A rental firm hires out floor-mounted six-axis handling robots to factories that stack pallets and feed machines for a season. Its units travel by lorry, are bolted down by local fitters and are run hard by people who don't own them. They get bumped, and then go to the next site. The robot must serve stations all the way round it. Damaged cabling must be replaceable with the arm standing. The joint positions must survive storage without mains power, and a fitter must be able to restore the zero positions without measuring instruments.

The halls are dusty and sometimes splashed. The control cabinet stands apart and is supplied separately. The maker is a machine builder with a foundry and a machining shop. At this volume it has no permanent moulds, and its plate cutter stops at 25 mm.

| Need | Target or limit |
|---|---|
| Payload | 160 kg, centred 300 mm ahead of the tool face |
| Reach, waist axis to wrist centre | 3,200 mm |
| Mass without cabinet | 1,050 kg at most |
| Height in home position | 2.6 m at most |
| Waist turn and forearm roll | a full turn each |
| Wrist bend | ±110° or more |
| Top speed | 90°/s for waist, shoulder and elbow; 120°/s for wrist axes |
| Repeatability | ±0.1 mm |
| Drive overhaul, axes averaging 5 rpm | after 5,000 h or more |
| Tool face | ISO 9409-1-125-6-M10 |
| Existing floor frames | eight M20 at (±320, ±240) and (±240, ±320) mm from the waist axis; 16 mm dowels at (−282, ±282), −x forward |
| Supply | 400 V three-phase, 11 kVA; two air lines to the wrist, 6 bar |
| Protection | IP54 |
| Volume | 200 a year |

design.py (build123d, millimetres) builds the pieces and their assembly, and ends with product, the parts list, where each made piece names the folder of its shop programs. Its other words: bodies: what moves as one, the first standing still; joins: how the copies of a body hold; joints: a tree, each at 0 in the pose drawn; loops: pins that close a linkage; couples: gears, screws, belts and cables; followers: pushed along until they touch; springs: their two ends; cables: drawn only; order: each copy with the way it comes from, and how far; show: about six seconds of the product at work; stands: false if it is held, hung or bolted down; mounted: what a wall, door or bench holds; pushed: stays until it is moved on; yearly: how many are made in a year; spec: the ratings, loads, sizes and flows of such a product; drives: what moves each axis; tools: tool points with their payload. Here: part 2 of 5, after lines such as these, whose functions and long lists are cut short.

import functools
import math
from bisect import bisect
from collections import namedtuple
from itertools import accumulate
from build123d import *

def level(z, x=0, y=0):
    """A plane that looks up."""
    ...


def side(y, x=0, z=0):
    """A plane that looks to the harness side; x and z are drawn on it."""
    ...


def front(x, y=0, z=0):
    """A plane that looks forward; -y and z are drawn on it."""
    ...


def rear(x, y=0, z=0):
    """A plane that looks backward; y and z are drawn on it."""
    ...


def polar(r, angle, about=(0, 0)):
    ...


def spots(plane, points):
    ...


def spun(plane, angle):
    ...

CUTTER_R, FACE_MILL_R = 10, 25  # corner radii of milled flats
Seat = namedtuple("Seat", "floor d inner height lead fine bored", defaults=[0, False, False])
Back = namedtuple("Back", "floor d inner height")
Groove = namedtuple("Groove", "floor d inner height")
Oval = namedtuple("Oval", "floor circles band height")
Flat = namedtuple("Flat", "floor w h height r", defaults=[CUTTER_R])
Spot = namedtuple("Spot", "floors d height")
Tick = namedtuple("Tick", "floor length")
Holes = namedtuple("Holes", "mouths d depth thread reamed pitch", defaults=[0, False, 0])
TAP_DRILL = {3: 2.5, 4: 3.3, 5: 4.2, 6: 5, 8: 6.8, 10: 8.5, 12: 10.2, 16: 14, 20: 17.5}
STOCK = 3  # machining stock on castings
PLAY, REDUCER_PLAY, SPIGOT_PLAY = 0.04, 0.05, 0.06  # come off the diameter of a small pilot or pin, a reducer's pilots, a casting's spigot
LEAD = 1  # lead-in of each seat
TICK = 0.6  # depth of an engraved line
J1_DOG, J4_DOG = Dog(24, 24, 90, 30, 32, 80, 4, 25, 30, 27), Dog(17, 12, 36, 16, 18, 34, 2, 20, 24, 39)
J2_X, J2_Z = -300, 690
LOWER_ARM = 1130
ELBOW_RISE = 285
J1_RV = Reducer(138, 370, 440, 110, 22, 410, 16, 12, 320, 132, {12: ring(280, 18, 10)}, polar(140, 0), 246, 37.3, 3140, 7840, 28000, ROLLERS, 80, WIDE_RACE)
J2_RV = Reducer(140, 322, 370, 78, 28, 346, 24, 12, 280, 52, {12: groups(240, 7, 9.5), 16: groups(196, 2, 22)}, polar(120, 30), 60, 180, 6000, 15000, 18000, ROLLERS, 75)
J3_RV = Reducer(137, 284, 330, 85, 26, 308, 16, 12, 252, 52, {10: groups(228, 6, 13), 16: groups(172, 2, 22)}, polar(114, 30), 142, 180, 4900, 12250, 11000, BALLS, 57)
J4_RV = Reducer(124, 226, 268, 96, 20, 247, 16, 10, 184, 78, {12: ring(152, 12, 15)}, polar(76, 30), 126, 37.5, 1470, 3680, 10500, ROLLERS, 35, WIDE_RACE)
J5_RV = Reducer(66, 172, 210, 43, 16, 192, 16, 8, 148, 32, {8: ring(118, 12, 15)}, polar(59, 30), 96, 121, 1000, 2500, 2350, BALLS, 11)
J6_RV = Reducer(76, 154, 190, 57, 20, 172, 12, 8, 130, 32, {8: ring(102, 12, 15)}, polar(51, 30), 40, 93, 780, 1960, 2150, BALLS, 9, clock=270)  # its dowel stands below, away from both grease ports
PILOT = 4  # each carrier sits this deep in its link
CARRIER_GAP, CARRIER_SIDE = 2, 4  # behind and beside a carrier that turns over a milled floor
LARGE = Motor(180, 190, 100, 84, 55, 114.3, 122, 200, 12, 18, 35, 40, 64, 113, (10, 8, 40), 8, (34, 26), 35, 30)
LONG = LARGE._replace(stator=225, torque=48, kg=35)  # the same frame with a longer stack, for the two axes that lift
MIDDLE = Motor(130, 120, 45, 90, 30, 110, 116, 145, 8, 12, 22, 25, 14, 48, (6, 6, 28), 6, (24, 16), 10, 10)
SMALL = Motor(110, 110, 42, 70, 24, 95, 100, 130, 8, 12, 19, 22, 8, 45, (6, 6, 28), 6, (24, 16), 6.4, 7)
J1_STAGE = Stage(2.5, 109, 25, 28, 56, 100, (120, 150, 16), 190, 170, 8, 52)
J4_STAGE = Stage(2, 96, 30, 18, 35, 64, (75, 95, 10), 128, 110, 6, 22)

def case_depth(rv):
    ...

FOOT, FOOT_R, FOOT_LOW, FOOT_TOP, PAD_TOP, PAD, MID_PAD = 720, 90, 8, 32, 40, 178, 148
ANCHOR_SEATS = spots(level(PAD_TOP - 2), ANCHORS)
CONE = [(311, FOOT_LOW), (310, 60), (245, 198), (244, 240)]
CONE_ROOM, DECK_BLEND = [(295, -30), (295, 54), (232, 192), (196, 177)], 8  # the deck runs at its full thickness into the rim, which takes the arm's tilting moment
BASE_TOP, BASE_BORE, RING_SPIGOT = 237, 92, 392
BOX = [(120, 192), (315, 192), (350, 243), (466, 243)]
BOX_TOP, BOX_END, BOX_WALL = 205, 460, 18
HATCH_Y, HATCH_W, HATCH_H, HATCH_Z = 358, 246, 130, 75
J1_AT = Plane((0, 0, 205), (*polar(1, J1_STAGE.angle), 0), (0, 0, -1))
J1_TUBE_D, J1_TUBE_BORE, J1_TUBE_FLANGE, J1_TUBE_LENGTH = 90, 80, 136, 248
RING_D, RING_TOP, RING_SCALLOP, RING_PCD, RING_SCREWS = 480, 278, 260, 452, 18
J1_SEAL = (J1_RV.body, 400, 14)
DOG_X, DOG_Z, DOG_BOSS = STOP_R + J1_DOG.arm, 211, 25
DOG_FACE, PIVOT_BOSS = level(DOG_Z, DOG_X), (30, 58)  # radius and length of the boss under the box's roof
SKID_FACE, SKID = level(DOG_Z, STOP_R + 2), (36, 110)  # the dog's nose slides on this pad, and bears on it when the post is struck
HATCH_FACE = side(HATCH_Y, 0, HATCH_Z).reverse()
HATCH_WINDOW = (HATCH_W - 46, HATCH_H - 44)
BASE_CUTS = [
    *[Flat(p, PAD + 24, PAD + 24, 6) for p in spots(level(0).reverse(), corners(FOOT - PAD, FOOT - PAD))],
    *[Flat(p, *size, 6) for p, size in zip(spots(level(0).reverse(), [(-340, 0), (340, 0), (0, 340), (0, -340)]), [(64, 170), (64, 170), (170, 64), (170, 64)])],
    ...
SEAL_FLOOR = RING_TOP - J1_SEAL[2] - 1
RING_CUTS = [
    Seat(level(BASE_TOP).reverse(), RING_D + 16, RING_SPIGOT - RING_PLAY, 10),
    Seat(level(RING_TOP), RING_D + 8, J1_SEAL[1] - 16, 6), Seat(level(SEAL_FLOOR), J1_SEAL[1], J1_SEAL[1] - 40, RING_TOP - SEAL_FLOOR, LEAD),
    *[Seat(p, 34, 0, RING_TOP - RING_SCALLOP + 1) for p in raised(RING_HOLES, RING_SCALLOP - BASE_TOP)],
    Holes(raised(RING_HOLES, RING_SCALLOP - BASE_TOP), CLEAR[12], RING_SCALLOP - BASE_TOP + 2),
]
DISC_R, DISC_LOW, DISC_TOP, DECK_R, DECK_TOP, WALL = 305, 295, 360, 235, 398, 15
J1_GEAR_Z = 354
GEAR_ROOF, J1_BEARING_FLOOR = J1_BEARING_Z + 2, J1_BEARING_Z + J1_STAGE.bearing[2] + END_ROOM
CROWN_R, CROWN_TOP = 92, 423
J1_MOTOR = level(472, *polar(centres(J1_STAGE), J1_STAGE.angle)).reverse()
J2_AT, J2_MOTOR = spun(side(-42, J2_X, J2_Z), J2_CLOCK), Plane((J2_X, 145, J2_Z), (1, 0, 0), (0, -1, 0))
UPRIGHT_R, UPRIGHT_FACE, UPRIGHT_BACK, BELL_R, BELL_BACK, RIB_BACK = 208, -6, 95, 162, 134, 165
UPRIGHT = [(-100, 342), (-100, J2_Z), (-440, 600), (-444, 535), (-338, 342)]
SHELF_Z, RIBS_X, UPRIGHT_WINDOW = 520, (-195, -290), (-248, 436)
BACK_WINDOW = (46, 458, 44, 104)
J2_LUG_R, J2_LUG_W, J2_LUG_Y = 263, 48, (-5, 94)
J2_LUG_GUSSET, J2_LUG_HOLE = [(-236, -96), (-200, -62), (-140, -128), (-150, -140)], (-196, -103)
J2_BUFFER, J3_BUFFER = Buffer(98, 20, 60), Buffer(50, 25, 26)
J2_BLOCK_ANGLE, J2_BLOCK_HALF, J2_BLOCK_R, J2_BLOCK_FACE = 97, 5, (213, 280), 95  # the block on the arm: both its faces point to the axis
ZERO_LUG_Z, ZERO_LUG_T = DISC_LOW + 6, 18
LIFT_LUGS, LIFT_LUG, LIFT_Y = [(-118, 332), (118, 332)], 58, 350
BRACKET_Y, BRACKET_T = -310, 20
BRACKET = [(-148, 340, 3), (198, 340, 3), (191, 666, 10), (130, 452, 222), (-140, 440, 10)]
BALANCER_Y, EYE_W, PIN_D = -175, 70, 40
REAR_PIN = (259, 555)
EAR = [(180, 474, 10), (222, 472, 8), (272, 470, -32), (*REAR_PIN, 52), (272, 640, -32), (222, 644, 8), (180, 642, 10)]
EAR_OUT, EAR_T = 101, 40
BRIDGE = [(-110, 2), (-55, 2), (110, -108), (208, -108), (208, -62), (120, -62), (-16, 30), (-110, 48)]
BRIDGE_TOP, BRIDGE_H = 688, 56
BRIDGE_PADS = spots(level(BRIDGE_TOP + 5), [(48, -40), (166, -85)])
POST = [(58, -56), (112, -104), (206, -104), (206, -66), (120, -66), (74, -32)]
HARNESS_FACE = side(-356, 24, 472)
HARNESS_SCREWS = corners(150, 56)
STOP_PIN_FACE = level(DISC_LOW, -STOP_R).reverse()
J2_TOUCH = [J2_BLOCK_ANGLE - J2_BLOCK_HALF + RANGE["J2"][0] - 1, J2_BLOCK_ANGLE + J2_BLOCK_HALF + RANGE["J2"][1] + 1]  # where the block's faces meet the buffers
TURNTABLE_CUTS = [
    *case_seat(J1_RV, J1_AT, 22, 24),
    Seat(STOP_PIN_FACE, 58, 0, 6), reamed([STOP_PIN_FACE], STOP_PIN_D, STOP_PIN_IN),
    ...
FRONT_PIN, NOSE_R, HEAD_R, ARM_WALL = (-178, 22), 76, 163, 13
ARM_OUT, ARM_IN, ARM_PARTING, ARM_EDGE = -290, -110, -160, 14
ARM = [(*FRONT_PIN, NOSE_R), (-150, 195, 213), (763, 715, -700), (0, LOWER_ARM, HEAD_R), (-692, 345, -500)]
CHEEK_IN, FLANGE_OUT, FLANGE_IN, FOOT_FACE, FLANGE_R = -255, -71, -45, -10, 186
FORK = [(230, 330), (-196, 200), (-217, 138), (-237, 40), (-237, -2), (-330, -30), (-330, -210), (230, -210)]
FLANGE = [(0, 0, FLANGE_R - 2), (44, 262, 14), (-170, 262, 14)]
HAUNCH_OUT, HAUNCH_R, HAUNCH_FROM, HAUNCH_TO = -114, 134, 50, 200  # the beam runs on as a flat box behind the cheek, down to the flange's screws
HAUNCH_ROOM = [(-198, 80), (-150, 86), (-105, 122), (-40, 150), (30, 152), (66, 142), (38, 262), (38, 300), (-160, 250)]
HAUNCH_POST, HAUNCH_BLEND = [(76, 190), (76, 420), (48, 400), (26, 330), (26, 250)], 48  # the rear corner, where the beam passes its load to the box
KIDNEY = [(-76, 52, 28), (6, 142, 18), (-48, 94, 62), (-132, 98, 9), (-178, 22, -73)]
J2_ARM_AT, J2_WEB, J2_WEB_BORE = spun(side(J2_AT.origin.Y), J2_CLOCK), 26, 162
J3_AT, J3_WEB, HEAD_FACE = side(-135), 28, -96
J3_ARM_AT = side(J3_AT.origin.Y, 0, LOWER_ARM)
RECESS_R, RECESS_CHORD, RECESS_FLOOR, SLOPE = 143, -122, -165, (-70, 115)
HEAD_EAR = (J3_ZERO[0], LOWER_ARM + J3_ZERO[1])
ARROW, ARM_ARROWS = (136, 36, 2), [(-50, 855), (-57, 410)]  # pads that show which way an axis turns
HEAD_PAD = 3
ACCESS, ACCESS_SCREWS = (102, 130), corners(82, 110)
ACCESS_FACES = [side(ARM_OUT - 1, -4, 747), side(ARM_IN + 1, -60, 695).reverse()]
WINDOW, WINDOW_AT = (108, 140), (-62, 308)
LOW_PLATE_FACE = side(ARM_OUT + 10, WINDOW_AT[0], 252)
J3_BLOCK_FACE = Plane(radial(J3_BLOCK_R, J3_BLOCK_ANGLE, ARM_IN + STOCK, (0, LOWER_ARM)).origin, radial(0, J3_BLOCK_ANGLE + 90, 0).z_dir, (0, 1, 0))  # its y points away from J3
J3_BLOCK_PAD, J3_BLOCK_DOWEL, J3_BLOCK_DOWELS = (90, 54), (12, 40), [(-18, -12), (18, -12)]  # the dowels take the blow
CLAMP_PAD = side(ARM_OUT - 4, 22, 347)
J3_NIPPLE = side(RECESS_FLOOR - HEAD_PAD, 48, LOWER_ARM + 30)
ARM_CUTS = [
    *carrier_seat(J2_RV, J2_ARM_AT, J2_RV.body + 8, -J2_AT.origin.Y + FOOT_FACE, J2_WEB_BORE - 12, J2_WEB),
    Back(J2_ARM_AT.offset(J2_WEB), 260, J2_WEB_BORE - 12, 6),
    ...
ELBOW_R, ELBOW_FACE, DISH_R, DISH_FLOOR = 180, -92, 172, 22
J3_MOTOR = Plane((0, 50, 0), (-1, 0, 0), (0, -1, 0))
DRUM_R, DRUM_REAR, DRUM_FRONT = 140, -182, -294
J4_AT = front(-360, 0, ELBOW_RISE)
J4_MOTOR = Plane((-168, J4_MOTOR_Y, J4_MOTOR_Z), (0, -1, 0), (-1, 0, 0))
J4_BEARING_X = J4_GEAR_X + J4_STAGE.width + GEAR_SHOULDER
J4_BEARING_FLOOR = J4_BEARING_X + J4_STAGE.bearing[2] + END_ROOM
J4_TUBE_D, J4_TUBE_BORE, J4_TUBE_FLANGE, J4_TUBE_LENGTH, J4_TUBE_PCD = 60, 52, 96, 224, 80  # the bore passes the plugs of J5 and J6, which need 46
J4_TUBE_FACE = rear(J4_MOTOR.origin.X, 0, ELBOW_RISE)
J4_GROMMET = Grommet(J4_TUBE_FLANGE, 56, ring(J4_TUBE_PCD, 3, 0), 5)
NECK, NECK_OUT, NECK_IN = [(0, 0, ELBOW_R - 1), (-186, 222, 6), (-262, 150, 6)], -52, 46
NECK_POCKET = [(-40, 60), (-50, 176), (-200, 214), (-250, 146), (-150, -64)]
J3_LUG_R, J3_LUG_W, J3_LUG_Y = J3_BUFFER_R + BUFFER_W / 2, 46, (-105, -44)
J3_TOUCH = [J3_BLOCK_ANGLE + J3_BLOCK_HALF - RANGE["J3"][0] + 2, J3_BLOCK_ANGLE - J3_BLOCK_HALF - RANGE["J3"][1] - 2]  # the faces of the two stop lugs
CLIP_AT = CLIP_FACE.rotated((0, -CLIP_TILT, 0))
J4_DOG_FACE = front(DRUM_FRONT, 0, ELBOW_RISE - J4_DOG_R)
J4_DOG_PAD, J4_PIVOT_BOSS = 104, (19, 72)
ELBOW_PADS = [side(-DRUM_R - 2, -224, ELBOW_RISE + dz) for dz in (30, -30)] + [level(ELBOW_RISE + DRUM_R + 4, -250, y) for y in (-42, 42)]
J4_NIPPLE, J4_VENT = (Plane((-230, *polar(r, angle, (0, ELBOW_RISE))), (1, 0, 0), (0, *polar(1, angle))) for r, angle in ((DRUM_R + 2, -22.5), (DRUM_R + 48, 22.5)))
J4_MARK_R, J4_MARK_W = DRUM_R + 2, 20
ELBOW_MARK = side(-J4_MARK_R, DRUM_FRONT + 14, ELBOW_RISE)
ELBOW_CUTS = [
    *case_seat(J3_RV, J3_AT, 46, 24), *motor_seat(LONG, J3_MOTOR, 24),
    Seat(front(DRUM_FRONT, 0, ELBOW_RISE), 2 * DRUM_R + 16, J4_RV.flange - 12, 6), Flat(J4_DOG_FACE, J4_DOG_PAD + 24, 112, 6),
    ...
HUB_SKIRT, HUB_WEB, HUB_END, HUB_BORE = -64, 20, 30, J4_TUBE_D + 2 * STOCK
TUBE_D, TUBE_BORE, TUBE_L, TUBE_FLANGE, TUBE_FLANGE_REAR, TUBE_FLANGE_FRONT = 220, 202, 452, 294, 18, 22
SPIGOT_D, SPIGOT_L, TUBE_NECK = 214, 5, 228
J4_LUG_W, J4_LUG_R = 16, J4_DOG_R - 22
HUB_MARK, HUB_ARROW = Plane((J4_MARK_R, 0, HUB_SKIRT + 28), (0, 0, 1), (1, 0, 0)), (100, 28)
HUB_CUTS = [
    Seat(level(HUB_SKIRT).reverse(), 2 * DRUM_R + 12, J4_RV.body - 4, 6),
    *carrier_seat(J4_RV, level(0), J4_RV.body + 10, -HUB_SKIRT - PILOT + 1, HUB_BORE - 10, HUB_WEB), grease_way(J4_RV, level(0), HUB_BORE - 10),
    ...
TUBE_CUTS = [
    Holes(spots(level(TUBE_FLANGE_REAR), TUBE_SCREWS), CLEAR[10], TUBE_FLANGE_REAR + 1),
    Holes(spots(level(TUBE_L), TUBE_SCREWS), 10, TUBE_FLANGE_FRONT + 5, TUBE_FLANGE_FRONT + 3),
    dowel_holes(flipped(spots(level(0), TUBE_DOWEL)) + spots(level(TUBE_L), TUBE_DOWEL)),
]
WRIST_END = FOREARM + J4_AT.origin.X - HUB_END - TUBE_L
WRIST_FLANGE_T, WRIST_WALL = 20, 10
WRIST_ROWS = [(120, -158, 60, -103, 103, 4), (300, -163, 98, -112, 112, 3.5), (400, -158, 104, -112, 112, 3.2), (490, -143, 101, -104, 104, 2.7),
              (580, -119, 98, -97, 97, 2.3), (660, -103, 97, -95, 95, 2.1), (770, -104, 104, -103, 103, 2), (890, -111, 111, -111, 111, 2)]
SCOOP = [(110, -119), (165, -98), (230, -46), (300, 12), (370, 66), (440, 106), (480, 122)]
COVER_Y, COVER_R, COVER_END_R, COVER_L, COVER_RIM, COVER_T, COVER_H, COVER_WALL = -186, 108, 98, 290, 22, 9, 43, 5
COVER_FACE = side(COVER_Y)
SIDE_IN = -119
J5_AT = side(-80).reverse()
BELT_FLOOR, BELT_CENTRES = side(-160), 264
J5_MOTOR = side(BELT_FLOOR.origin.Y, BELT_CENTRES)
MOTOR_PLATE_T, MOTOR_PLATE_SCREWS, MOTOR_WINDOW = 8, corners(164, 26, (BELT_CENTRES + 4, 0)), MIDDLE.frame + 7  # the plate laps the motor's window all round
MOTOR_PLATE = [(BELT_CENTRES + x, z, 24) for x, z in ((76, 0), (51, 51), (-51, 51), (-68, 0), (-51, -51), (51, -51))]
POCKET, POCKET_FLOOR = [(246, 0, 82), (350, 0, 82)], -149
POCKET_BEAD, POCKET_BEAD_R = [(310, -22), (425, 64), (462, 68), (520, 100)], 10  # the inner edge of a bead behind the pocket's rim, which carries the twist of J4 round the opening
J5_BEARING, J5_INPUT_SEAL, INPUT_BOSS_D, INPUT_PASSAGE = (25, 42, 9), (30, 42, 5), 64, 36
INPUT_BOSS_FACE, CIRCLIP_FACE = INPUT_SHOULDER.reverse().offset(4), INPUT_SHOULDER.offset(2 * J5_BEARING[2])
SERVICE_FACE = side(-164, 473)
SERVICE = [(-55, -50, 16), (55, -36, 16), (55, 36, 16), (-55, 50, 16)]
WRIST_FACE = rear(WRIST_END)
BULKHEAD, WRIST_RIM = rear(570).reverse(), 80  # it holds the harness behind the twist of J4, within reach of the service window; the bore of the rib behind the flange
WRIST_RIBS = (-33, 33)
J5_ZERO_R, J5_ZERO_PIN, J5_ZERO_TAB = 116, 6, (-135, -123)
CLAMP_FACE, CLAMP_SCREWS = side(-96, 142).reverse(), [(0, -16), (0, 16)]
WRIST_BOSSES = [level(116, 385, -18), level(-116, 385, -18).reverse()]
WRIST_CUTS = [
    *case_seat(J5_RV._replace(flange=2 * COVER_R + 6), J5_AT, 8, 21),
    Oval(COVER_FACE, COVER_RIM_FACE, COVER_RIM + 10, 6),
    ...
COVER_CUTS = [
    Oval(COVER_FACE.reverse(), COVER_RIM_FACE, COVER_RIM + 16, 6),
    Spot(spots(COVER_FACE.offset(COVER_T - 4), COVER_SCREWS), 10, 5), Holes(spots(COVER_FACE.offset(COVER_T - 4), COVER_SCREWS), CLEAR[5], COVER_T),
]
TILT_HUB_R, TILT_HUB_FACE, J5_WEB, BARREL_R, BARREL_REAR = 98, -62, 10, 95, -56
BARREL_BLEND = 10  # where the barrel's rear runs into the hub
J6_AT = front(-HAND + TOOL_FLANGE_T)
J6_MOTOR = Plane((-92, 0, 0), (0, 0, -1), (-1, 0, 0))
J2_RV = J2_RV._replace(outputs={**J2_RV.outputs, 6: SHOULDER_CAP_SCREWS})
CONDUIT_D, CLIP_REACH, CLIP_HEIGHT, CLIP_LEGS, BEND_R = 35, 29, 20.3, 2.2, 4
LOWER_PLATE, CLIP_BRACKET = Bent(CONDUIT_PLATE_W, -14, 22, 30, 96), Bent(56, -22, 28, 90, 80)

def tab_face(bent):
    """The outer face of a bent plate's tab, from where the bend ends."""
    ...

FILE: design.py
LOWER_CLIP = spots(tab_face(LOWER_PLATE), [(CLIP_REACH, 72)])[0]
HARNESS_CLIP = Plane((-54, -CLIP_REACH, 0), (0, -1, 0), (0, 0, -1))
ELBOW_CLIP = spun(spots(tab_face(CLIP_BRACKET), [(-10, 67)])[0], 180)  # it stands off the elbow and points along J3, so that the conduit bows out past the arm's head


# ---------------------------------------------------------------- shapes that many pieces use

UP, DOWN = (Align.CENTER, Align.CENTER, Align.MIN), (Align.CENTER, Align.CENTER, Align.MAX)


def band(circles, inset=0):
    """The face inside a band that runs anticlockwise round circles (x, y, r); a negative r is a hollow."""
    circles = [(Vector(x, y), r - inset) for x, y, r in circles]
    normals = []
    for (a, ra), (b, rb) in zip(circles, circles[1:] + circles[:1]):
        normals.append(math.atan2((b - a).Y, (b - a).X) - math.acos((ra - rb) / (b - a).length))
    on = lambda k, angle: circles[k][0] + Vector(math.cos(angle), math.sin(angle)) * circles[k][1]
    edges = []
    for k, (_, r) in enumerate(circles):
        start, end = normals[k - 1], normals[k]
        turn = (end - start) % math.tau if r > 0 else -((start - end) % math.tau)
        edges += [Edge.make_three_point_arc(on(k, start), on(k, start + turn / 2), on(k, end)), Edge.make_line(on(k, end), on((k + 1) % len(circles), end))]
    return Face(Wire(edges))


def oval(r1, r2, length, inset=0):
    return band([(0, 0, r1), (length, 0, r2)], inset)


def turned(points):
    """A solid of revolution about z through (radius, z) points."""
    return Solid.revolve(Face(Wire.make_polygon([(r, 0, z) for r, z in points])), 360, Axis.Z)


def slab(plane, face, height, edge=0, taper=0, both=False):
    """A face drawn on a plane and raised (or sunk, by a negative height), with its far edges rounded, or those of both ends."""
    with BuildPart() as part:
        extrude(face, amount=abs(height), dir=(0, 0, 1), taper=taper)
        if edge:
            ends = part.faces().filter_by(Plane.XY).sort_by(Axis.Z)
            fillet([e for f in (ends if both else ends[-1:]) for e in f.edges()], edge)
    return plane.location * (part.part.solid() if height > 0 else part.part.solid().mirror(Plane.XY))


def arrow(length, width):
    """A strip with a point at each end."""
    return polygon([(way * x, way * y) for way in (1, -1) for x, y in (((length - width) / 2, -width / 2), (length / 2, 0), ((length - width) / 2, width / 2))], 4)


def disc(r, x=0, y=0):
    return Face(Wire.make_circle(r, Plane((x, y, 0))))


def rect(w, h, r=0, x=0, y=0):
    face = Face.make_rect(w, h, Plane((x, y, 0)))
    return face.fillet_2d(r, face.vertices()) if r else face


def polygon(points, r=0):
    face = Face(Wire.make_polygon(points))
    face = face if face.normal_at().Z > 0 else Face(Wire.make_polygon(points[::-1]))
    return face.fillet_2d(r, face.vertices()) if r else face


def drill_size(holes):
    return (holes.d - holes.pitch if holes.pitch else TAP_DRILL[holes.d]) if holes.thread else holes.d


def swept(f):
    """The room that one machining feature takes away."""
    if isinstance(f, Holes):
        r, major = drill_size(f) / 2, f.d / 2
        thread = [(major, -f.thread), (r, -f.thread)] if f.thread else []
        tool = turned([(0, 1), (major, 1), *thread, (r, -f.depth), (0, -f.depth - r / math.tan(math.radians(59)))])
        return [p.location * tool for p in f.mouths]
    if isinstance(f, Spot):
        return [Solid.make_cylinder(f.d / 2, f.height, p) for p in f.floors]
    if isinstance(f, Flat):
        return [f.floor.location * Solid.extrude(rect(f.w, f.h, f.r), (0, 0, f.height))]
    if isinstance(f, Oval):
        return [f.floor.location * Solid.extrude(Face(band(f.circles).outer_wire(), [band(f.circles, f.band).outer_wire()]), (0, 0, f.height))]
    if isinstance(f, Tick):
        return [f.floor.location * slab(rear(-f.length / 2), polygon([(0, -TICK), (2 * TICK, TICK), (-2 * TICK, TICK)]), f.length)]
    r, lead = f.d / 2, getattr(f, "lead", 0)
    mouth = [(r, f.height - lead), (r + lead, f.height), (r + lead, f.height + 0.5)] if lead else [(r, f.height)]
    return [f.floor.location * turned([(f.inner / 2, 0), (r, 0), *mouth, (f.inner / 2, mouth[-1][1])])]


def machine(features):
    """Takes the milled faces and seats, and then the holes, from the part that is being built."""
    for kinds in ((Flat, Oval, Back), (Seat,), (Spot, Tick, Groove), (Holes,)):
        if tools := [tool for f in features if isinstance(f, kinds) for tool in swept(f)]:
            add(tools, mode=Mode.SUBTRACT, clean=kinds == (Holes,))


def section(x, y0, y1, z0, z1, n, slope):
    """The outline across X at x; n: 2 an ellipse, 4 nearly square. Both halves lean in from z = 0 by slope, the draft."""
    y, half, edges = (y0 + y1) / 2, (y1 - y0) / 2, []
    for high in (z1, z0):
        lean = slope * abs(high)
        turns = [k * math.pi / 400 for k in range(401)]
        rise = [abs(math.sin(t)) ** (2 / n) if 0 < k < 400 else 0 for k, t in enumerate(turns)]
        fine = [Vector(x, y + (half - lean * r) * math.copysign(abs(math.cos(t)) ** (2 / n), math.cos(t)), high * r) for t, r in zip(turns, rise)]
        run = [0, *accumulate((b - a).length for a, b in zip(fine, fine[1:]))]
        marks = [(bisect(run, s := run[-1] * k / 12) - 1, s) for k in range(1, 12)]
        points = [fine[0], *(fine[i] + (fine[i + 1] - fine[i]) * ((s - run[i]) / (run[i + 1] - run[i])) for i, s in marks), fine[-1]]
        ways = [Vector(0, -lean, way * high).normalized() * (run[-1] / 12) for way in (1, -1)]
        edges.append(Edge.make_spline(points, ways, parameters=list(range(13)), scale=False))
    return Wire(edges)


def flowing(rows, start, end, wall=0, count=16):
    """A smooth solid along X from start to end, on curves that pass through the rows and never overshoot them; with wall, the room inside it."""
    rates = [[(v - u) / (b[0] - a[0]) for u, v in zip(a, b)] for a, b in zip(rows, rows[1:])]
    slopes = [rates[0], *([2 * p * q / (p + q) if p * q > 0 else 0 for p, q in zip(a, b)] for a, b in zip(rates, rates[1:])), rates[-1]]
    wires = []
    for x in (start + (end - start) * i / (count - 1) for i in range(count)):
        k = min(max(bisect([r[0] for r in rows], x) - 1, 0), len(rows) - 2)
        h = rows[k + 1][0] - rows[k][0]
        t = min((x - rows[k][0]) / h, 1)
        r = [(1 + 2 * t) * (1 - t) ** 2 * a + t * (1 - t) ** 2 * h * p + t * t * (3 - 2 * t) * b + t * t * (t - 1) * h * q for a, b, p, q in zip(rows[k], rows[k + 1], slopes[k], slopes[k + 1])]
        wires.append(section(x, r[1] + wall, r[2] - wall, r[3] + wall, r[4] - wall, r[5], math.tan(math.radians(1.5))))
    return Solid.make_loft(wires)


# ---------------------------------------------------------------- castings: skin, less cored rooms, less machining


def box_plan(inset=0, end=BOX[-1][0]):
    half = [(x + inset * 0.4, y - inset) for x, y in BOX[:-1]] + [(end, BOX[-1][1] - inset)]
    return polygon([(x, -y) for x, y in half] + half[::-1], 8)


@functools.cache
def base_skin():
    with BuildPart() as base:
        add(slab(level(FOOT_LOW), rect(FOOT, FOOT, FOOT_R), PAD_TOP - FOOT_LOW, 3, 2))
        add(slab(level(FOOT_LOW).reverse(), rect(FOOT, FOOT, FOOT_R), FOOT_LOW + STOCK, 0, 2))
        for turn in (0, 90):  # the plate is thinner between its corner pads, above and below
            with Locations(Rot(0, 0, turn)):
                add(slab(level(FOOT_TOP), rect(FOOT - 2 * PAD, FOOT + 20), 12, 0, -10), mode=Mode.SUBTRACT)
                add(slab(level(FOOT_LOW).reverse(), rect(FOOT - 2 * PAD, FOOT + 20), 14, 0, -3), mode=Mode.SUBTRACT)
        add([slab(seat, disc(22), 3, 0, -20) for seat in ANCHOR_SEATS], mode=Mode.SUBTRACT)
        with PolarLocations(FOOT / 2 - 20, 4):
            add(slab(level(FOOT_LOW).reverse(), rect(39, MID_PAD, 4), FOOT_LOW + STOCK, 0, 3))
        with BuildSketch(Plane.XZ) as cone:
            Polygon((0, FOOT_LOW), *CONE, (RING_SPIGOT / 2 - STOCK, BASE_TOP + STOCK), (RING_SPIGOT / 2 - STOCK - 1, J1_AT.origin.Z + PILOT + STOCK),
                    (J1_RV.out / 2 - STOCK, J1_AT.origin.Z + PILOT + STOCK), (J1_RV.out / 2 - STOCK - 1, J1_AT.origin.Z + STOCK), (0, J1_AT.origin.Z + STOCK), align=None)
            fillet([v for v in cone.vertices() if round(v.Y) in (CONE[1][1], CONE[2][1])], 70)
        revolve(axis=Axis.Z)
        add(slab(level(FOOT_LOW), box_plan(), BOX_TOP - FOOT_LOW, 5, 1))  # connector box
        add(slab(level(FOOT_LOW, 0, HATCH_Y - 65), rect(HATCH_W + 8, 141, 5), HATCH_H + 6, 4, 1))  # tunnel to the side hatch
        add([slab(face.offset(BOX_TOP - 2 - DOG_Z), pad, DOG_Z + STOCK + 2 - BOX_TOP, 0, 3) for face, pad in ((DOG_FACE, disc(J1_DOG.tail + 4)), (SKID_FACE, rect(*SKID, 10)))])
        for way in (-1, 1):  # the swinging dog ends on these bosses
            x, y = polar(J1_DOG.tail + DOG_BOSS + 1, 90 - J1_DOG.swing, polar(55, 180 - J1_DOG.swing, (DOG_X, 0)))
            add(slab(level(BOX_TOP - 2, x, way * y), disc(DOG_BOSS + 1), 30, 4, 2))
    return base.part


@functools.cache
def base_room():
    with BuildPart() as room:
        add(slab(level(FOOT_LOW + BOX_WALL), box_plan(BOX_WALL + 4, BOX_END + 30), BOX_TOP - FOOT_LOW - 2 * BOX_WALL, 6, both=True))
        add(slab(level(CONE_ROOM[-1][1]), disc(CONE_ROOM[-2][0] - DECK_BLEND), BOX_WALL), mode=Mode.SUBTRACT)  # the deck keeps its full thickness under all the carrier's screws
        with BuildSketch(Plane.XZ) as cone:
            Polygon((0, CONE_ROOM[0][1]), *CONE_ROOM, (BASE_BORE / 2 - STOCK, CONE_ROOM[-1][1]), (BASE_BORE / 2 - STOCK, BASE_TOP), (0, BASE_TOP), align=None)
            fillet([v for v in cone.vertices() if round(v.Y) == CONE_ROOM[-2][1]], DECK_BLEND)
        revolve(axis=Axis.Z)
        add(slab(HATCH_FACE.offset(25), rect(*HATCH_WINDOW, 12), -170))
        add(slab(level(BOX_TOP - BOX_WALL + 1, DOG_X), disc(PIVOT_BOSS[0] + 3), -PIVOT_BOSS[1], 8, 5), mode=Mode.SUBTRACT)  # boss for the dog's screw
    return room.part


def make_base():
    with BuildPart() as base:
        add(base_skin())
        add(base_room(), mode=Mode.SUBTRACT)
        machine(BASE_CUTS)
    return base.part


@functools.cache
def seal_ring_casting():
    """The ring that carries the lip seal of J1."""
    r, inner, seal, spigot = RING_D / 2, J1_RV.body / 2 + 4, J1_SEAL[1] / 2 - STOCK, RING_SPIGOT / 2 + STOCK
    with BuildPart() as casting:
        with BuildSketch(Plane.XZ):
            Polygon((inner + 0.3, BASE_TOP - 6), (spigot - 0.3, BASE_TOP - 6), (spigot, BASE_TOP - STOCK), (r, BASE_TOP - STOCK), (r - 1, RING_TOP - 2), (r - 4, RING_TOP + STOCK),
                    (seal, RING_TOP + STOCK), (seal - 0.5, SEAL_FLOOR + STOCK), (inner + 1, SEAL_FLOOR + STOCK), (inner, BASE_TOP - STOCK), align=None)
        revolve(axis=Axis.Z)
    return casting.part


def make_seal_ring():
    with BuildPart() as part:
        add(seal_ring_casting())
        machine(RING_CUTS)
    return part.part


def case_room(rv, at, mouth, floor, stock=0):
    """The cored room for a reducer, with stock on its seats: from mouth to floor, measured back from the output face. stock: on a floor that is milled."""
    depth, ledge, floor = case_depth(rv) - STOCK, max(rv.body / 2 - 10, rv.out / 2 + CARRIER_SIDE) - stock, floor - stock
    return at.location * turned([(0, -mouth), (rv.flange / 2 + 1 - STOCK, -mouth), (rv.flange / 2 + 1 - STOCK, STOCK - rv.seat), (rv.body / 2 - STOCK, STOCK - rv.seat),
                                 (rv.body / 2 - STOCK, -depth), (ledge, -depth), (ledge - 1, -floor), (0, -floor)])


def motor_pad(motor, at, height):
    return slab(at.offset(-STOCK), rect(motor.frame + 8, motor.frame + 8, 12), height + STOCK)


def motor_room(motor, at, depth):
    return slab(at.offset(-10), disc(motor.pilot / 2 - STOCK), depth + 10)


def upright():
    """The ring for the J2 reducer with its motor bell and stop lugs, on a ribbed wall."""
    j2 = (J2_X, J2_Z)
    (back, low), _, _, knee, toe = UPRIGHT
    rib = lambda points, start, end: slab(side(end), polygon(points), end - start, 3, both=True)
    lean = Vector(knee[0] - toe[0], 0, knee[1] - toe[1]).normalized()
    lug = lambda k, w, h, r: rect(w, h, r, J2_LUG_R - 38, (2 * k - 1) * (J2_BUFFER.thick + J2_LUG_W / 2)).rotate(Axis.Z, J2_TOUCH[k])
    with BuildPart() as part:
        with BuildSketch(side(UPRIGHT_FACE + 24)):
            Polygon(*UPRIGHT, align=None)
            with Locations(UPRIGHT_WINDOW):
                RectangleRounded(64, 58, 24, mode=Mode.SUBTRACT)
        extrude(amount=20)
        add([slab(side(UPRIGHT_BACK, *j2), disc(UPRIGHT_R), UPRIGHT_BACK - UPRIGHT_FACE, 7, both=True), slab(side(BELL_BACK, *j2), disc(BELL_R), 50, 6, both=True), motor_pad(LONG, J2_MOTOR, 20),
             *[slab(side(J2_LUG_Y[1], *j2), lug(k, 76, J2_LUG_W, 4), J2_LUG_Y[1] - J2_LUG_Y[0], 3, both=True) for k in (0, 1)],
             slab(side(J2_LUG_Y[1] - 2, *j2), polygon(J2_LUG_GUSSET, 4), J2_LUG_Y[1] - J2_LUG_Y[0] - 4)])
        add(slab(side(J2_LUG_Y[0] + 10, *j2), lug(0, 56, J2_LUG_W - 20, 4), 12) - slab(side(UPRIGHT_BACK, *j2), disc(UPRIGHT_R + 4), 100), mode=Mode.SUBTRACT)  # pocket in the rear lug
        add([rib([(back + 1, low), (back + 1, J2_Z), (back - WALL - 2, J2_Z), (back - WALL - 2, low)], UPRIGHT_FACE + 1, UPRIGHT_BACK - 2),  # back of the wall
             rib([(toe[0] - 1, low - 1), (toe[0] + 18, low - 1), (knee[0] + 17, knee[1] - 2), (knee[0] + 6, 610), (knee[0] - 10, 610), (knee[0] - 1, knee[1])], UPRIGHT_FACE + 1, RIB_BACK - 2),  # front
             rib([(knee[0] + 8, SHELF_Z), (back - 26, SHELF_Z), (back - 26, SHELF_Z + WALL), (knee[0] + 4, SHELF_Z + WALL)], 10, RIB_BACK),  # shelf
             rib([(toe[0] + 2, low - 2), (back - 26, low - 2), (back - 26, DISC_TOP + 2), (toe[0] + 2, DISC_TOP + 2)], -70, RIB_BACK + 1),  # sole
             rib([(back - 36, low + 4), (back - 14, low + 4), (back - 14, J2_Z - 20), (back - 44, J2_Z + 50), (back - 56, J2_Z + 36), (back - 36, J2_Z - 22)], 10, RIB_BACK - 7),
             rib([(back - 26, 640), (back - 30, 656), (back - 140, SHELF_Z + 8), (back - 122, SHELF_Z + 8)], 80, RIB_BACK - 20),
             *[slab(side(RIB_BACK - 1, x, (low + SHELF_Z) / 2 + 5), rect(WALL - 1, SHELF_Z - low), RIB_BACK - 10, 3, both=True) for x in RIBS_X],
             slab(side(UPRIGHT_BACK + 9, sum(RIBS_X) / 2, (low + SHELF_Z) / 2 + 6), rect(RIBS_X[0] - RIBS_X[1], SHELF_Z - low), WALL - 1),  # back of the middle cell
             slab(Plane((toe[0] + 1, 0, low + 2), lean, (lean.Z, 0, -lean.X)), polygon([(0, 10), (0, -66), (40, -48), (110, 10)], 4), WALL - 2)])  # the front flares to the disc
        add(slab(rear(back + 5, *BACK_WINDOW[:2]), rect(*BACK_WINDOW[2:], 10), -45), mode=Mode.SUBTRACT)
    return part.part

def bracket():
    """Outer wall, posts and ears for the balancer, and the bridge to the upright."""
    low = DISC_TOP - 10
    with BuildPart() as part:
        add(slab(side(BRACKET_Y + BRACKET_T), band(BRACKET), BRACKET_T, 2.5, both=True))
        with BuildSketch(side(BRACKET_Y, HARNESS_FACE.origin.X + 8, HARNESS_FACE.origin.Z)):  # the harness leaves here
            RectangleRounded(108, 56, 16)
        extrude(amount=-BRACKET_T, mode=Mode.SUBTRACT)
        add([slab(level(DISC_TOP - 24), polygon([(-146, BRACKET_Y + 2), (197, BRACKET_Y + 2), (206, -212), (-146, -256)], 5), 23),
             slab(level(low, 176, BALANCER_Y - 94), rect(44, 68, 6), 320, 4), slab(level(low), polygon(POST, 6), BRIDGE_TOP - low - 20),
             slab(level(low - 1, 187, BALANCER_Y), rect(WALL + 3, 170), 92, 4), slab(level(BRIDGE_TOP - BRIDGE_H), polygon(BRIDGE, 10), BRIDGE_H, 4, both=True),
             *[slab(p.offset(-9), disc(15), 9, 2) for p in BRIDGE_PADS],
             *[slab(side(BALANCER_Y + way * EAR_OUT), band(EAR), way * EAR_T, 4, both=True) for way in (-1, 1)],
             *[slab(side(BALANCER_Y + way * (EYE_W / 2 + 2)), disc(35, *REAR_PIN), -way * 30) for way in (-1, 1)],
             *[slab(p, disc(8.5), HARNESS_FACE.origin.Y - BRACKET_Y - STOCK - 4, 0, -1) for p in spots(HARNESS_FACE.offset(STOCK), HARNESS_SCREWS)]])
    return part.part


@functools.cache
def turntable_casting():
    gear, floor, bearing = J1_STAGE.module * (J1_STAGE.gear + 2) / 2 + 8, J1_BEARING_FLOOR - STOCK, J1_STAGE.bearing[1] / 2 - STOCK
    with BuildPart() as table:
        with BuildSketch(Plane.XZ) as round_table:  # disc, gear deck and bearing crown
            Polygon((0, DISC_LOW), (DECK_R, DISC_LOW), (DECK_R + 4, DISC_TOP - WALL), (DISC_R - WALL - 2, DISC_TOP - WALL), (DISC_R - WALL, DISC_LOW), (DISC_R, DISC_LOW),
                    (DISC_R, DISC_TOP), (DECK_R, DISC_TOP), (DECK_R - 30, DECK_TOP), (CROWN_R, DECK_TOP), (CROWN_R - 20, CROWN_TOP), (0, CROWN_TOP), align=None)
            chamfer([v for v in round_table.vertices() if 1 < v.X < DISC_R and v.Y < DISC_TOP], 3)
            fillet([v for v in round_table.vertices() if v.X == DISC_R or DISC_TOP <= v.Y < CROWN_TOP], 5)
        revolve(axis=Axis.Z)
        add([slab(STOP_PIN_FACE.offset(STOCK), disc(26), -56), slab(level(ZERO_LUG_Z, DISC_R + 6), rect(32, 60, 5), ZERO_LUG_T, 3, both=True),  # boss of the stop pin, zero mark
             *[slab(side(way * LIFT_Y, x, z), rect(LIFT_LUG, LIFT_LUG, 7), way * 88, 3, both=True) for way in (-1, 1) for x, z in LIFT_LUGS],
             *[slab(level(DISC_TOP - WALL - 2, 0, way * 285), rect(2 * LIFT_LUGS[1][0], 90), WALL) for way in (-1, 1)],
             slab(J1_MOTOR, disc(74), J1_MOTOR.origin.Z - DISC_TOP + 10), motor_pad(LARGE, J1_MOTOR, 19)])
        add([upright(), bracket()])
        add([case_room(J1_RV, J1_AT, 80, J1_RV.length + 8), motor_room(LARGE, J1_MOTOR, 64), slab(J1_MOTOR, disc(37), J1_MOTOR.origin.Z - J1_GEAR_Z + 18),
             turned([(0, DISC_LOW), (gear, DISC_LOW), (gear, GEAR_ROOF), (bearing, GEAR_ROOF), (bearing, floor),
                     (J1_TUBE_D / 2 + 3, floor), (J1_TUBE_D / 2 + 3, CROWN_TOP + 9), (0, CROWN_TOP + 9)]),
             case_room(J2_RV, J2_AT, 30, J2_RV.length + 18), motor_room(LONG, J2_MOTOR, 50)], mode=Mode.SUBTRACT)
    return table.part


def make_turntable():
    with BuildPart() as table:
        add(turntable_casting())
        machine(TURNTABLE_CUTS)
    return table.part


def carrier_room(rv, at, face, height):
    """The cast recess for a reducer's carrier, with stock on its seats."""
    return at.reverse().location * turned([(0, STOCK), (rv.out / 2 - STOCK - 1, STOCK), (rv.out / 2 - STOCK, PILOT + STOCK), (face / 2 - STOCK - 0.5, PILOT + STOCK),
                                           (face / 2 - STOCK + height / 50, PILOT + STOCK + height), (0, PILOT + STOCK + height)])


def haunch(outline):
    sector = polygon([(0, 0), *[polar(500, HAUNCH_FROM + (HAUNCH_TO - HAUNCH_FROM) * k / 3) for k in range(4)]])
    return slab(side(HAUNCH_OUT), ((outline & sector) - disc(HAUNCH_R)).face(), HAUNCH_OUT - FLANGE_OUT - 5)


def head_pads():
    """Pads in the head's recess, under the three groups of screws and the nipple."""
    floor = side(RECESS_FLOOR + 1, 0, LOWER_ARM)
    groups_ = [band([(*polar(r, middle + turn), size) for r, turn, size in ((114, -32, 12), (126, 0, 12), (114, 32, 12), (86, 11, 17), (86, -11, 17))]) for middle in (90, 210, 330)]
    return [*[slab(floor, pad, HEAD_PAD + 1) for pad in groups_], slab(J3_NIPPLE, disc(12), -HEAD_PAD - 1)]


@functools.cache
def lower_arm_skin():
    parting = side(ARM_PARTING)
    with BuildPart() as arm:
        add(slab(parting, band(ARM), ARM_PARTING - ARM_OUT, ARM_EDGE, 1))
        add(slab(parting, band(ARM), ARM_PARTING - ARM_IN, ARM_EDGE, 1))
        with BuildSketch(Plane.YZ):  # the head's outer face slopes in to the floor of its recess
            Polygon((ARM_OUT - 5, LOWER_ARM + SLOPE[0] - 7), (RECESS_FLOOR, LOWER_ARM + SLOPE[1]), (RECESS_FLOOR, LOWER_ARM + 200), (ARM_OUT - 5, LOWER_ARM + 200), align=None)
        extrude(amount=250, both=True, mode=Mode.SUBTRACT)
        add(slab(side(ARM_PARTING + 20, 0, LOWER_ARM).reverse(), disc(HEAD_R - 2), HEAD_FACE - ARM_PARTING - 20, 3, 1))
        add([slab(parting, band([(-125, LOWER_ARM + 30, 20), (-105, LOWER_ARM + 88, 20), (*HEAD_EAR, 22)]), height, 2, 2) for height in (-21, 3)])
        # the foot: a shoulder out to the flange on the J2 reducer
        with BuildPart() as shoulder:
            add(slab(side(ARM_IN - 20), band(ARM, 1.5), ARM_IN - FLANGE_IN - 20, 6, 1))
            split(bisect_by=Plane((0, FLANGE_IN, 290), z_dir=(0, -1, -1.2)))
        add(slab(side(FLANGE_OUT), band(FLANGE), FLANGE_OUT - FLANGE_IN + 1, 4, 2))
        add(haunch(band(FLANGE, 1)))
        add(slab(side(FLANGE_OUT).reverse(), disc(FLANGE_R), FOOT_FACE - FLANGE_OUT, 3, 1))
        low, high = J2_BLOCK_R
        block = polygon([(r, way * (r * math.tan(math.radians(J2_BLOCK_HALF)) + 1.6)) for r, way in ((low, 1), (low, -1), (high + 1.6, -1), (high + 1.6, 1))], 6)  # its draft takes the 1.6 back
        add(slab(side(FLANGE_IN - 4), block.rotate(Axis.Z, J2_BLOCK_ANGLE), FLANGE_IN - 4 - J2_BLOCK_FACE, 4, 1))
        add(slab(side(FLANGE_IN - 4), band([(*polar(low + 26, J2_BLOCK_ANGLE + 3), 22), (*polar(low + 26, 112), 24), (*polar(low + 14, 128), 13)]), -38, 4, 2))
        add(carrier_room(J2_RV, J2_ARM_AT, J2_RV.body + 8, 30), mode=Mode.SUBTRACT)
        add(carrier_room(J3_RV, J3_ARM_AT, J3_RV.body + 8, 40), mode=Mode.SUBTRACT)
        for face in ACCESS_FACES:
            add(slab(face.offset(-10), rect(ACCESS[0] + 4, ACCESS[1] + 4, 11), 10 + STOCK, 0, 2))
        add(slab(J3_BLOCK_FACE.offset(-8), rect(*J3_BLOCK_PAD, 6), 8 + STOCK, 0, 3))
        add([*head_pads(), *[slab(side(ARM_IN - 1, *at).reverse(), arrow(*ARROW[:2]), ARROW[2] + 1, 0, 15) for at in ARM_ARROWS]])
        add(slab(CLAMP_PAD.offset(-8), rect(24, 70, 10), 8, 0, 5))
    return arm.part


@functools.cache
def lower_arm_room():
    """The hollow beam with its windows, and the recess in the head."""
    (x1, z1), (x0, z0) = FORK[:2]
    crotch = Plane((x0, 0, z0), z_dir=(z0 - z1, 0, x1 - x0)).offset(ARM_WALL + 1)
    with BuildPart() as room:
        add(slab(side(ARM_IN - ARM_WALL), band(ARM, ARM_WALL + 1.5), ARM_IN - ARM_OUT - 2 * ARM_WALL, 8, both=True))
        with BuildSketch(Plane.YZ.offset(WINDOW_AT[0])):
            Polygon((ARM_IN - 30, 180), (FLANGE_IN - ARM_WALL - 2, 180), (FLANGE_IN - ARM_WALL - 2, 282), (ARM_IN - 30, 350), align=None)
        extrude(amount=104, both=True)
        split(bisect_by=crotch)
        add(slab(side(FLANGE_OUT), polygon(HAUNCH_ROOM, 10), FLANGE_OUT - HAUNCH_OUT - ARM_WALL, 5, both=True))
        add(slab(side(FLANGE_IN - 5), polygon(HAUNCH_POST, 6), 110, 5), mode=Mode.SUBTRACT)
        add(slab(side(ARM_IN, 0, LOWER_ARM), disc(HEAD_R - 2), 200), mode=Mode.SUBTRACT)
        with BuildSketch(side(RECESS_FLOOR, 0, LOWER_ARM)):
            Circle(RECESS_R)
            with Locations((0, RECESS_CHORD)):
                Rectangle(400, 60, align=(Align.CENTER, Align.MAX), mode=Mode.SUBTRACT)
        extrude(amount=150)
        add(slab(side(RECESS_FLOOR, 0, LOWER_ARM + RECESS_CHORD - 22), rect(140, 70), RECESS_FLOOR - ARM_OUT - ARM_WALL - 2))
        for face in ACCESS_FACES:
            add(slab(face.offset(25), rect(ACCESS[0] - 40, ACCESS[1] - 40, 14), -50))
        add(slab(LOW_PLATE_FACE, rect(WINDOW[0] + 10, 44), -22), mode=Mode.SUBTRACT)
        add(slab(side(ARM_OUT - 25, WINDOW_AT[0], WINDOW_AT[1] + 16), rect(WINDOW[0], WINDOW[1] - 32, 26), -50))
        add([slab(J3_BLOCK_FACE.offset(-10), rect(80, J3_BLOCK_PAD[1], 12), -30), *head_pads()], mode=Mode.SUBTRACT)
    return room.part


@functools.cache
def lower_arm_fork():
    """The slot between cheek and flange in which the balancer swings, with its windows."""
    with BuildPart() as room:
        add(slab(side(FLANGE_OUT), polygon(FORK, 7), FLANGE_OUT - CHEEK_IN))
        for way, wall in ((-1, CHEEK_IN), (1, FLANGE_OUT)):  # bosses for the pin
            start = BALANCER_Y + way * (EYE_W / 2 + 2)
            add(slab(side(start, *FRONT_PIN), disc(44), start - wall - way), mode=Mode.SUBTRACT)
        add([J2_ARM_AT.location * turned([(FLANGE_R - 20, 20), (FLANGE_R + 1, 20), (FLANGE_R + 1, J2_WEB + 14), (FLANGE_R - 17, J2_WEB + 14)]),  # rim and ribs of the flange
             *[slab(side(FLANGE_OUT + 5), rect(40, 12, 0, FLANGE_R - 32).rotate(Axis.Z, angle), 13) for angle in (HAUNCH_FROM, 290)]], mode=Mode.SUBTRACT)
        add(haunch(rect(700, 700)), mode=Mode.SUBTRACT)
        add(slab(side(BALANCER_Y + EYE_W / 2, *FRONT_PIN), disc(PIN_D / 2 - 5), -42, 6, 3))  # the pin's hole is cored into the inner boss
        (x1, z1), (x0, z0) = FORK[:2]
        with BuildSketch(Plane((x0, HAUNCH_OUT, z0), (0, -1, 0), (x1 - x0, 0, z1 - z0)).offset(-HAUNCH_BLEND)):  # the box blends into the crotch; y points down
            with Locations((-1, -1)):
                Rectangle(HAUNCH_BLEND + 1, HAUNCH_BLEND + 1, align=Align.MIN)
            with Locations((HAUNCH_BLEND, HAUNCH_BLEND)):
                Circle(HAUNCH_BLEND, mode=Mode.SUBTRACT)
        extrude(amount=math.dist(*FORK[:2]), mode=Mode.SUBTRACT)
        add(slab(side(CHEEK_IN + 5), band(KIDNEY), CHEEK_IN - ARM_OUT + 25))
        add(slab(side(FLANGE_OUT - 5), disc(J2_WEB_BORE / 2), FLANGE_OUT - FOOT_FACE - 5))
        add(slab(front(FRONT_PIN[0] - 20, BALANCER_Y, 88), rect(64, 84, 30), 70))
    return room.part


def make_lower_arm():
    with BuildPart() as arm:
        add(lower_arm_skin())
        add([lower_arm_room(), lower_arm_fork()], mode=Mode.SUBTRACT)
        machine(ARM_CUTS)
    return arm.part


def elbow_neck():
    """What joins the drum to the ring: a web that flares to the drum, and a gusset on the harness side."""
    with BuildPart() as neck:
        with BuildSketch(front(DRUM_REAR - 1, 0, ELBOW_RISE)):
            Circle(DRUM_R - 0.5)
        with BuildSketch(front(60, -8, 112)):
            Ellipse(62, 100)
        loft()
        split(bisect_by=Plane((DRUM_REAR, 0, ELBOW_RISE + 52), z_dir=(-0.63, 0, -1)))
        add(slab(side(NECK_IN), band(NECK), NECK_IN - NECK_OUT, 4, both=True))
        add(Solid.make_loft([level(z).location * rect(x1 - x0, NECK_IN - 20 - y, 12, (x0 + x1) / 2, (NECK_IN - 20 + y) / 2).outer_wire()
                             for z, x0, x1, y in ((70, -222, -120, NECK_OUT + 1), (150, -268, -60, -86), (232, -288, -150, -124))]))
        add([slab(level(60), polygon([(DRUM_REAR - 2, -108), (70, -48), (70, 200), (DRUM_REAR - 2, 200)]), 400).split(Plane((DRUM_REAR, 0, ELBOW_RISE - 52), z_dir=(0.27, 0, 1))),
             slab(side(200), polygon(NECK_POCKET, 8), 200 - NECK_OUT - WALL), slab(side(ELBOW_FACE + 6), disc(ELBOW_R + 8), 70)], mode=Mode.SUBTRACT)
    return neck.part


@functools.cache
def elbow_casting():
    axis, pad = front(DRUM_REAR, 0, ELBOW_RISE), MIDDLE.frame + 8
    gear, wall, floor, bearing = J4_STAGE.module * (J4_STAGE.gear + 2) / 2 + 3, DRUM_REAR - J4_BEARING_X - 1, DRUM_REAR - J4_BEARING_FLOOR + STOCK, J4_STAGE.bearing[1] / 2 - STOCK
    lugs = [polygon([(ELBOW_R - 11, 0), (J3_LUG_R, 0), (J3_LUG_R, way * (J3_LUG_W - 6)), (ELBOW_R - 11, way * (J3_LUG_W + 4))], 4).rotate(Axis.Z, angle) for angle, way in zip(J3_TOUCH, (1, -1))]
    with BuildPart() as elbow:
        add([elbow_neck(), slab(side(0), disc(ELBOW_R), -ELBOW_FACE, 3, both=True), slab(side(J3_MOTOR.origin.Y), disc(DISH_R), 60, 3, both=True)])
        add(slab(side(DISH_FLOOR), disc(DISH_R - 15), -110, 0, -3), mode=Mode.SUBTRACT)  # the dish round the J3 motor
        add([slab(axis, disc(DRUM_R), DRUM_REAR - DRUM_FRONT + STOCK), slab(J4_TUBE_FACE.offset(STOCK), disc(J4_TUBE_FLANGE / 2 + 3), -22),
             Solid.make_loft([J4_MOTOR.offset(depth).location * rect(pad - less, pad - less / 2, r, less / 2, -less / 4).outer_wire()  # the J4 motor's pad fades into the drum
                              for depth, less, r in ((-STOCK, 0, 14), (30, 2, 26), (70, 22, 44), (112, 62, 36))]),
             slab(J4_DOG_FACE.offset(STOCK), rect(J4_DOG_PAD, 80, 12, 0, 18), -39), motor_pad(LONG, J3_MOTOR, 44),
             slab(J4_DOG_FACE, disc(J4_PIVOT_BOSS[0]), -J4_PIVOT_BOSS[1], 8), slab(J4_DOG_FACE, rect(WALL, 52, 0, 0, 28), -58),  # boss and rib for the dog's screw
             *[slab(side(J3_MOTOR.origin.Y - 12), rect(2 * DISH_R - 12, 12).rotate(Axis.Z, angle), 32) for angle in (45, 135)],
             *[slab(side(J3_LUG_Y[1]), lug, J3_LUG_Y[1] - J3_LUG_Y[0], 3, both=True) for lug in lugs], slab(side(20), disc(15, *polar(ELBOW_R + 2, 50)), 60, 4, both=True),
             slab(CLIP_AT.offset(STOCK), rect(58, 34, 8, 0, -8), -36), *[slab(p.offset(-22), rect(48, 22, 7), 22, 2) for p in ELBOW_PADS],
             *[slab(p, disc(12), -depth) for p, depth in ((J4_NIPPLE, 6), (J4_VENT, 52))], slab(ELBOW_MARK, rect(32, J4_MARK_W, 3), -9)])
        add([case_room(J3_RV, J3_AT, 20, J3_RV.length + 4), motor_room(LONG, J3_MOTOR, 70), case_room(J4_RV, J4_AT, 10, J4_RV.length + 2),
             axis.location * turned([(0, -30), (J4_TUBE_D / 2 - STOCK, -30), (J4_TUBE_D / 2 - STOCK, floor), (bearing, floor), (bearing, wall), (gear, wall), (gear, 66), (0, 66)]),
             motor_room(MIDDLE, J4_MOTOR, 13), slab(J4_MOTOR, disc(37), 63), slab(J4_MOTOR, disc(12), 67, 3)], mode=Mode.SUBTRACT)
    return elbow.part


def make_elbow_housing():
    with BuildPart() as elbow:
        add(elbow_casting())
        machine(ELBOW_CUTS)
    return elbow.part


@functools.cache
def hub_casting():
    r, flange, bore, low, top = DRUM_R, TUBE_FLANGE / 2, HUB_BORE / 2, HUB_SKIRT - STOCK, HUB_END + STOCK
    with BuildPart() as hub:
        with BuildSketch(Plane.XZ):
            Polygon((bore, low), (r - 1, low), (r + 0.5, HUB_END - 36), (flange - 0.5, HUB_END - 25), (flange, HUB_END), (flange - 0.2, top), (SPIGOT_D / 2 - STOCK, top),
                    (SPIGOT_D / 2 - STOCK - 0.5, HUB_WEB + 5), (SPIGOT_D / 2 - 10, HUB_WEB + STOCK), (bore + 0.5, HUB_WEB + STOCK), (bore, 0), align=None)
        revolve(axis=Axis.Z)
        add(carrier_room(J4_RV, level(0), J4_RV.body + 10, -HUB_SKIRT), mode=Mode.SUBTRACT)
        with BuildSketch(Plane.YZ):  # stop lug
            Polygon(*[(x, HUB_SKIRT + z) for x, z in ((r - 6, 18), (J4_LUG_R, 19), (J4_LUG_R, 30), (r - 6, 62))], align=None)
        extrude(amount=J4_LUG_W / 2, both=True)
        add(slab(HUB_MARK, rect(54, J4_MARK_W, 3), -9))
        add(slab(front(0, 0, HUB_MARK.origin.Z), arrow(*HUB_ARROW), flange) & turned([(r - 6, HUB_SKIRT), (J4_MARK_R, HUB_SKIRT), (J4_MARK_R, HUB_END), (r - 6, HUB_END)]))
    return hub.part


def make_forearm_hub():
    with BuildPart() as hub:
        add(hub_casting())
        machine(HUB_CUTS)
    return hub.part


def tube_pad():
    return slab(Plane((0, TUBE_D / 2 - 4, 290), (0, 0, 1), (0, 1, 0)), rect(62, 34, 6), 12, 2, 5)


def tube_profile(stock=0):
    """Half section; with stock, as it is cast. The faces of both flanges and the spigots are turned."""
    r, flange, spigot, neck, bore = TUBE_D / 2, TUBE_FLANGE / 2, (SPIGOT_D - SPIGOT_PLAY) / 2, TUBE_NECK / 2, TUBE_BORE / 2

    def end(z, way, t):
        faces = ([(bore, -SPIGOT_L - stock), (spigot + stock, -SPIGOT_L - stock), (spigot + stock, -stock), (flange, -stock), (flange, t + stock), (neck, t + stock)] if stock
                 else [(bore, -SPIGOT_L), (spigot - LEAD, -SPIGOT_L), (spigot, LEAD - SPIGOT_L), (spigot, 0), (flange - 1, 0), (flange, 1), (flange, t), (neck, t), (neck, t + STOCK)])
        return [(radius, z + way * along) for radius, along in faces + [(r, t + 14)]]

    return end(0, 1, TUBE_FLANGE_REAR) + end(TUBE_L, -1, TUBE_FLANGE_FRONT)[::-1]


def make_extension_tube():
    with BuildPart() as tube:
        with BuildSketch(Plane.XZ):
            Polygon(*tube_profile(), align=None)
        revolve(axis=Axis.Z)
        add(tube_pad())
        machine(TUBE_CUTS)
    return tube.part


def scoop(shift=0):
    """What the tilt body needs to swing in; with shift, a wall more."""
    with BuildPart() as part:
        with BuildSketch(level(-150, shift, -shift)):
            with BuildLine():
                Spline(*SCOOP)
                Polyline(SCOOP[-1], (SCOOP[-1][0], 200), (SCOOP[0][0], 200), SCOOP[0])
            make_face()
        extrude(amount=300)
    return part.part


@functools.cache
def wrist_skin():
    flange, neck, x = TUBE_FLANGE / 2, TUBE_NECK / 2, SERVICE_FACE.origin.X
    with BuildPart() as wrist:
        add(flowing(WRIST_ROWS, WRIST_ROWS[0][0], WRIST_ROWS[-1][0]))
        add(Solid.make_loft([side(y).location * band([(COVER_L, 0, r), (x + far, 0, end)]).outer_wire()  # the side swells to the service plate
                             for y, r, far, end in ((SERVICE_FACE.origin.Y - STOCK, 95, 36, 56), (-138, 101, 66, 62), (-84, 104, 160, 58))]))
        add(scoop(), mode=Mode.SUBTRACT)
        add([slab(COVER_FACE.offset(STOCK), oval(COVER_R, COVER_END_R + 1, COVER_L), COVER_Y - STOCK - SIDE_IN, 4),  # the side that carries J5
             WRIST_FACE.location * turned([(0, STOCK), (flange, STOCK), (flange, -WRIST_FLANGE_T - 1), (neck + 2, -WRIST_FLANGE_T - STOCK), (neck - 8, -WRIST_FLANGE_T - 16), (0, -WRIST_FLANGE_T - 16)]),
             slab(side(J5_ZERO_TAB[1], -J5_ZERO_R + 6), rect(30, 18, 6), J5_ZERO_TAB[1] - J5_ZERO_TAB[0]),
             *[slab(side(SIDE_IN - 6), rect(36, 9, 4, COVER_R + 24).rotate(Axis.Z, angle), -22, 3) for angle in WRIST_RIBS],
             slab(CLAMP_FACE.offset(STOCK), rect(22, 48, 6), -34), *[slab(p.offset(-9), disc(13), 9, 2, 5) for p in WRIST_BOSSES]])
    return wrist.part


@functools.cache
def wrist_room():
    """The hollow with the service window, the motor's pocket and the belt's room."""
    with BuildPart() as room:
        add(flowing(WRIST_ROWS, 335, WRIST_END + 30, WRIST_WALL))
        add([scoop(WRIST_WALL - 2), slab(side(POCKET_FLOOR + 1, 335), rect(140, 300), 40)], mode=Mode.SUBTRACT)
        add(slab(level(-150), polygon([*POCKET_BEAD, (POCKET_BEAD[-1][0], 150), (POCKET_BEAD[0][0], 150)], POCKET_BEAD_R), 300), mode=Mode.SUBTRACT)
        add([slab(side(POCKET_FLOOR), band(POCKET), -290), slab(SERVICE_FACE.offset(20), band([(0.62 * x, 0.62 * z, r) for x, z, r in SERVICE]), -85),
             slab(J5_MOTOR.offset(10), rect(MOTOR_WINDOW, MOTOR_WINDOW, 14), -30),
             *[slab(BELT_FLOOR.offset(STOCK), outline, 45) for outline in (oval(COVER_R, COVER_END_R, COVER_L, COVER_RIM), band(MOTOR_PLATE, -3))]])
        add(slab(BULKHEAD, (disc(TUBE_D) - disc(J4_GROMMET.bore / 2)).face(), -WRIST_WALL), mode=Mode.SUBTRACT)
        add(slab(WRIST_FACE.offset(-22), (disc(TUBE_D) - disc(WRIST_RIM)).face(), -WRIST_WALL), mode=Mode.SUBTRACT)
        add(slab(BELT_FLOOR, disc(INPUT_BOSS_D / 2), BELT_FLOOR.origin.Y - INPUT_BOSS_FACE.origin.Y + STOCK, 0, 5), mode=Mode.SUBTRACT)
        add(slab(INPUT_BOSS_FACE.offset(STOCK + 1), disc(INPUT_PASSAGE / 2 - STOCK), -45))
    return room.part


def wrist_reducer_room():
    return case_room(J5_RV._replace(flange=J5_RV.body + 10), J5_AT, 20, J5_RV.length + CARRIER_GAP, STOCK)


def make_wrist_housing():
    with BuildPart() as wrist:
        add(wrist_skin())
        add([wrist_room(), wrist_reducer_room()], mode=Mode.SUBTRACT)
        machine(WRIST_CUTS)
    return wrist.part


@functools.cache
def cover_casting():
    shape = lambda inset: oval(COVER_R, COVER_END_R, COVER_L, inset)
    with BuildPart() as cover:
        add(slab(COVER_FACE.offset(-STOCK), shape(0), COVER_T + STOCK, 3, 2))
        add(slab(COVER_FACE.offset(COVER_T - 1), shape(COVER_RIM - 3), COVER_H - COVER_T + 1, 14, 28))
        add(slab(COVER_FACE.offset(-STOCK - 1), shape(COVER_RIM - 3), COVER_H - COVER_WALL + STOCK + 1, 10, 28), mode=Mode.SUBTRACT)
    return cover.part


def make_oval_cover():
    with BuildPart() as cover:
        add(cover_casting())
        machine(COVER_CUTS)
    return cover.part

@functools.cache
def tilt_casting():
    seat, motor, hub = J6_AT.origin.X + J6_RV.seat, J6_MOTOR.origin.X, J5_AT.origin.Y - PILOT - STOCK
    cheek = band([(0, 0, TILT_HUB_R), (motor - 6, 56, 8), (motor - 6, -56, 8)])
    with BuildPart() as tilt:
        add(slab(front(BARREL_REAR), disc(BARREL_R), BARREL_REAR - seat + STOCK))
        add(slab(side(TILT_HUB_FACE), cheek, -2 * BARREL_BLEND) - slab(level(-120), rect(200, 100, BARREL_BLEND, BARREL_REAR + 100, TILT_HUB_FACE + 50), 240))  # fills the corners between barrel and hub
        add(slab(level(-120), polygon([(seat + 26, BARREL_R + 5), (motor + STOCK, 60), (BARREL_REAR - 6, -20), (BARREL_REAR + 1, -30), (BARREL_REAR + 1, BARREL_R + 5)]), 240), mode=Mode.SUBTRACT)
        add(slab(front(motor + STOCK, 18).reverse(), rect(SMALL.frame + 46, SMALL.frame + 10, FACE_MILL_R), 60), mode=Mode.SUBTRACT)  # room for the J6 motor
        add(slab(side(hub), disc(TILT_HUB_R + 3), 20), mode=Mode.SUBTRACT)
        add(slab(side(TILT_HUB_FACE), cheek, TILT_HUB_FACE - hub))
        for way in (-1, 1):  # pockets on both sides
            add(slab(side(-60, seat + 42, way * 37), rect(36, 60, 8), 50), mode=Mode.SUBTRACT)
            add(slab(level(way * 70, seat + 56, -4), rect(54, 40, 19), way * 40), mode=Mode.SUBTRACT)
        add(carrier_room(J5_RV, J5_AT, J5_RV.out + 30, 5), mode=Mode.SUBTRACT)
        add(case_room(J6_RV._replace(flange=J6_RV.body + 10), J6_AT, 20, J6_RV.length + CARRIER_GAP, STOCK), mode=Mode.SUBTRACT)
        add(motor_room(SMALL, J6_MOTOR, 60), mode=Mode.SUBTRACT)
    return tilt.part
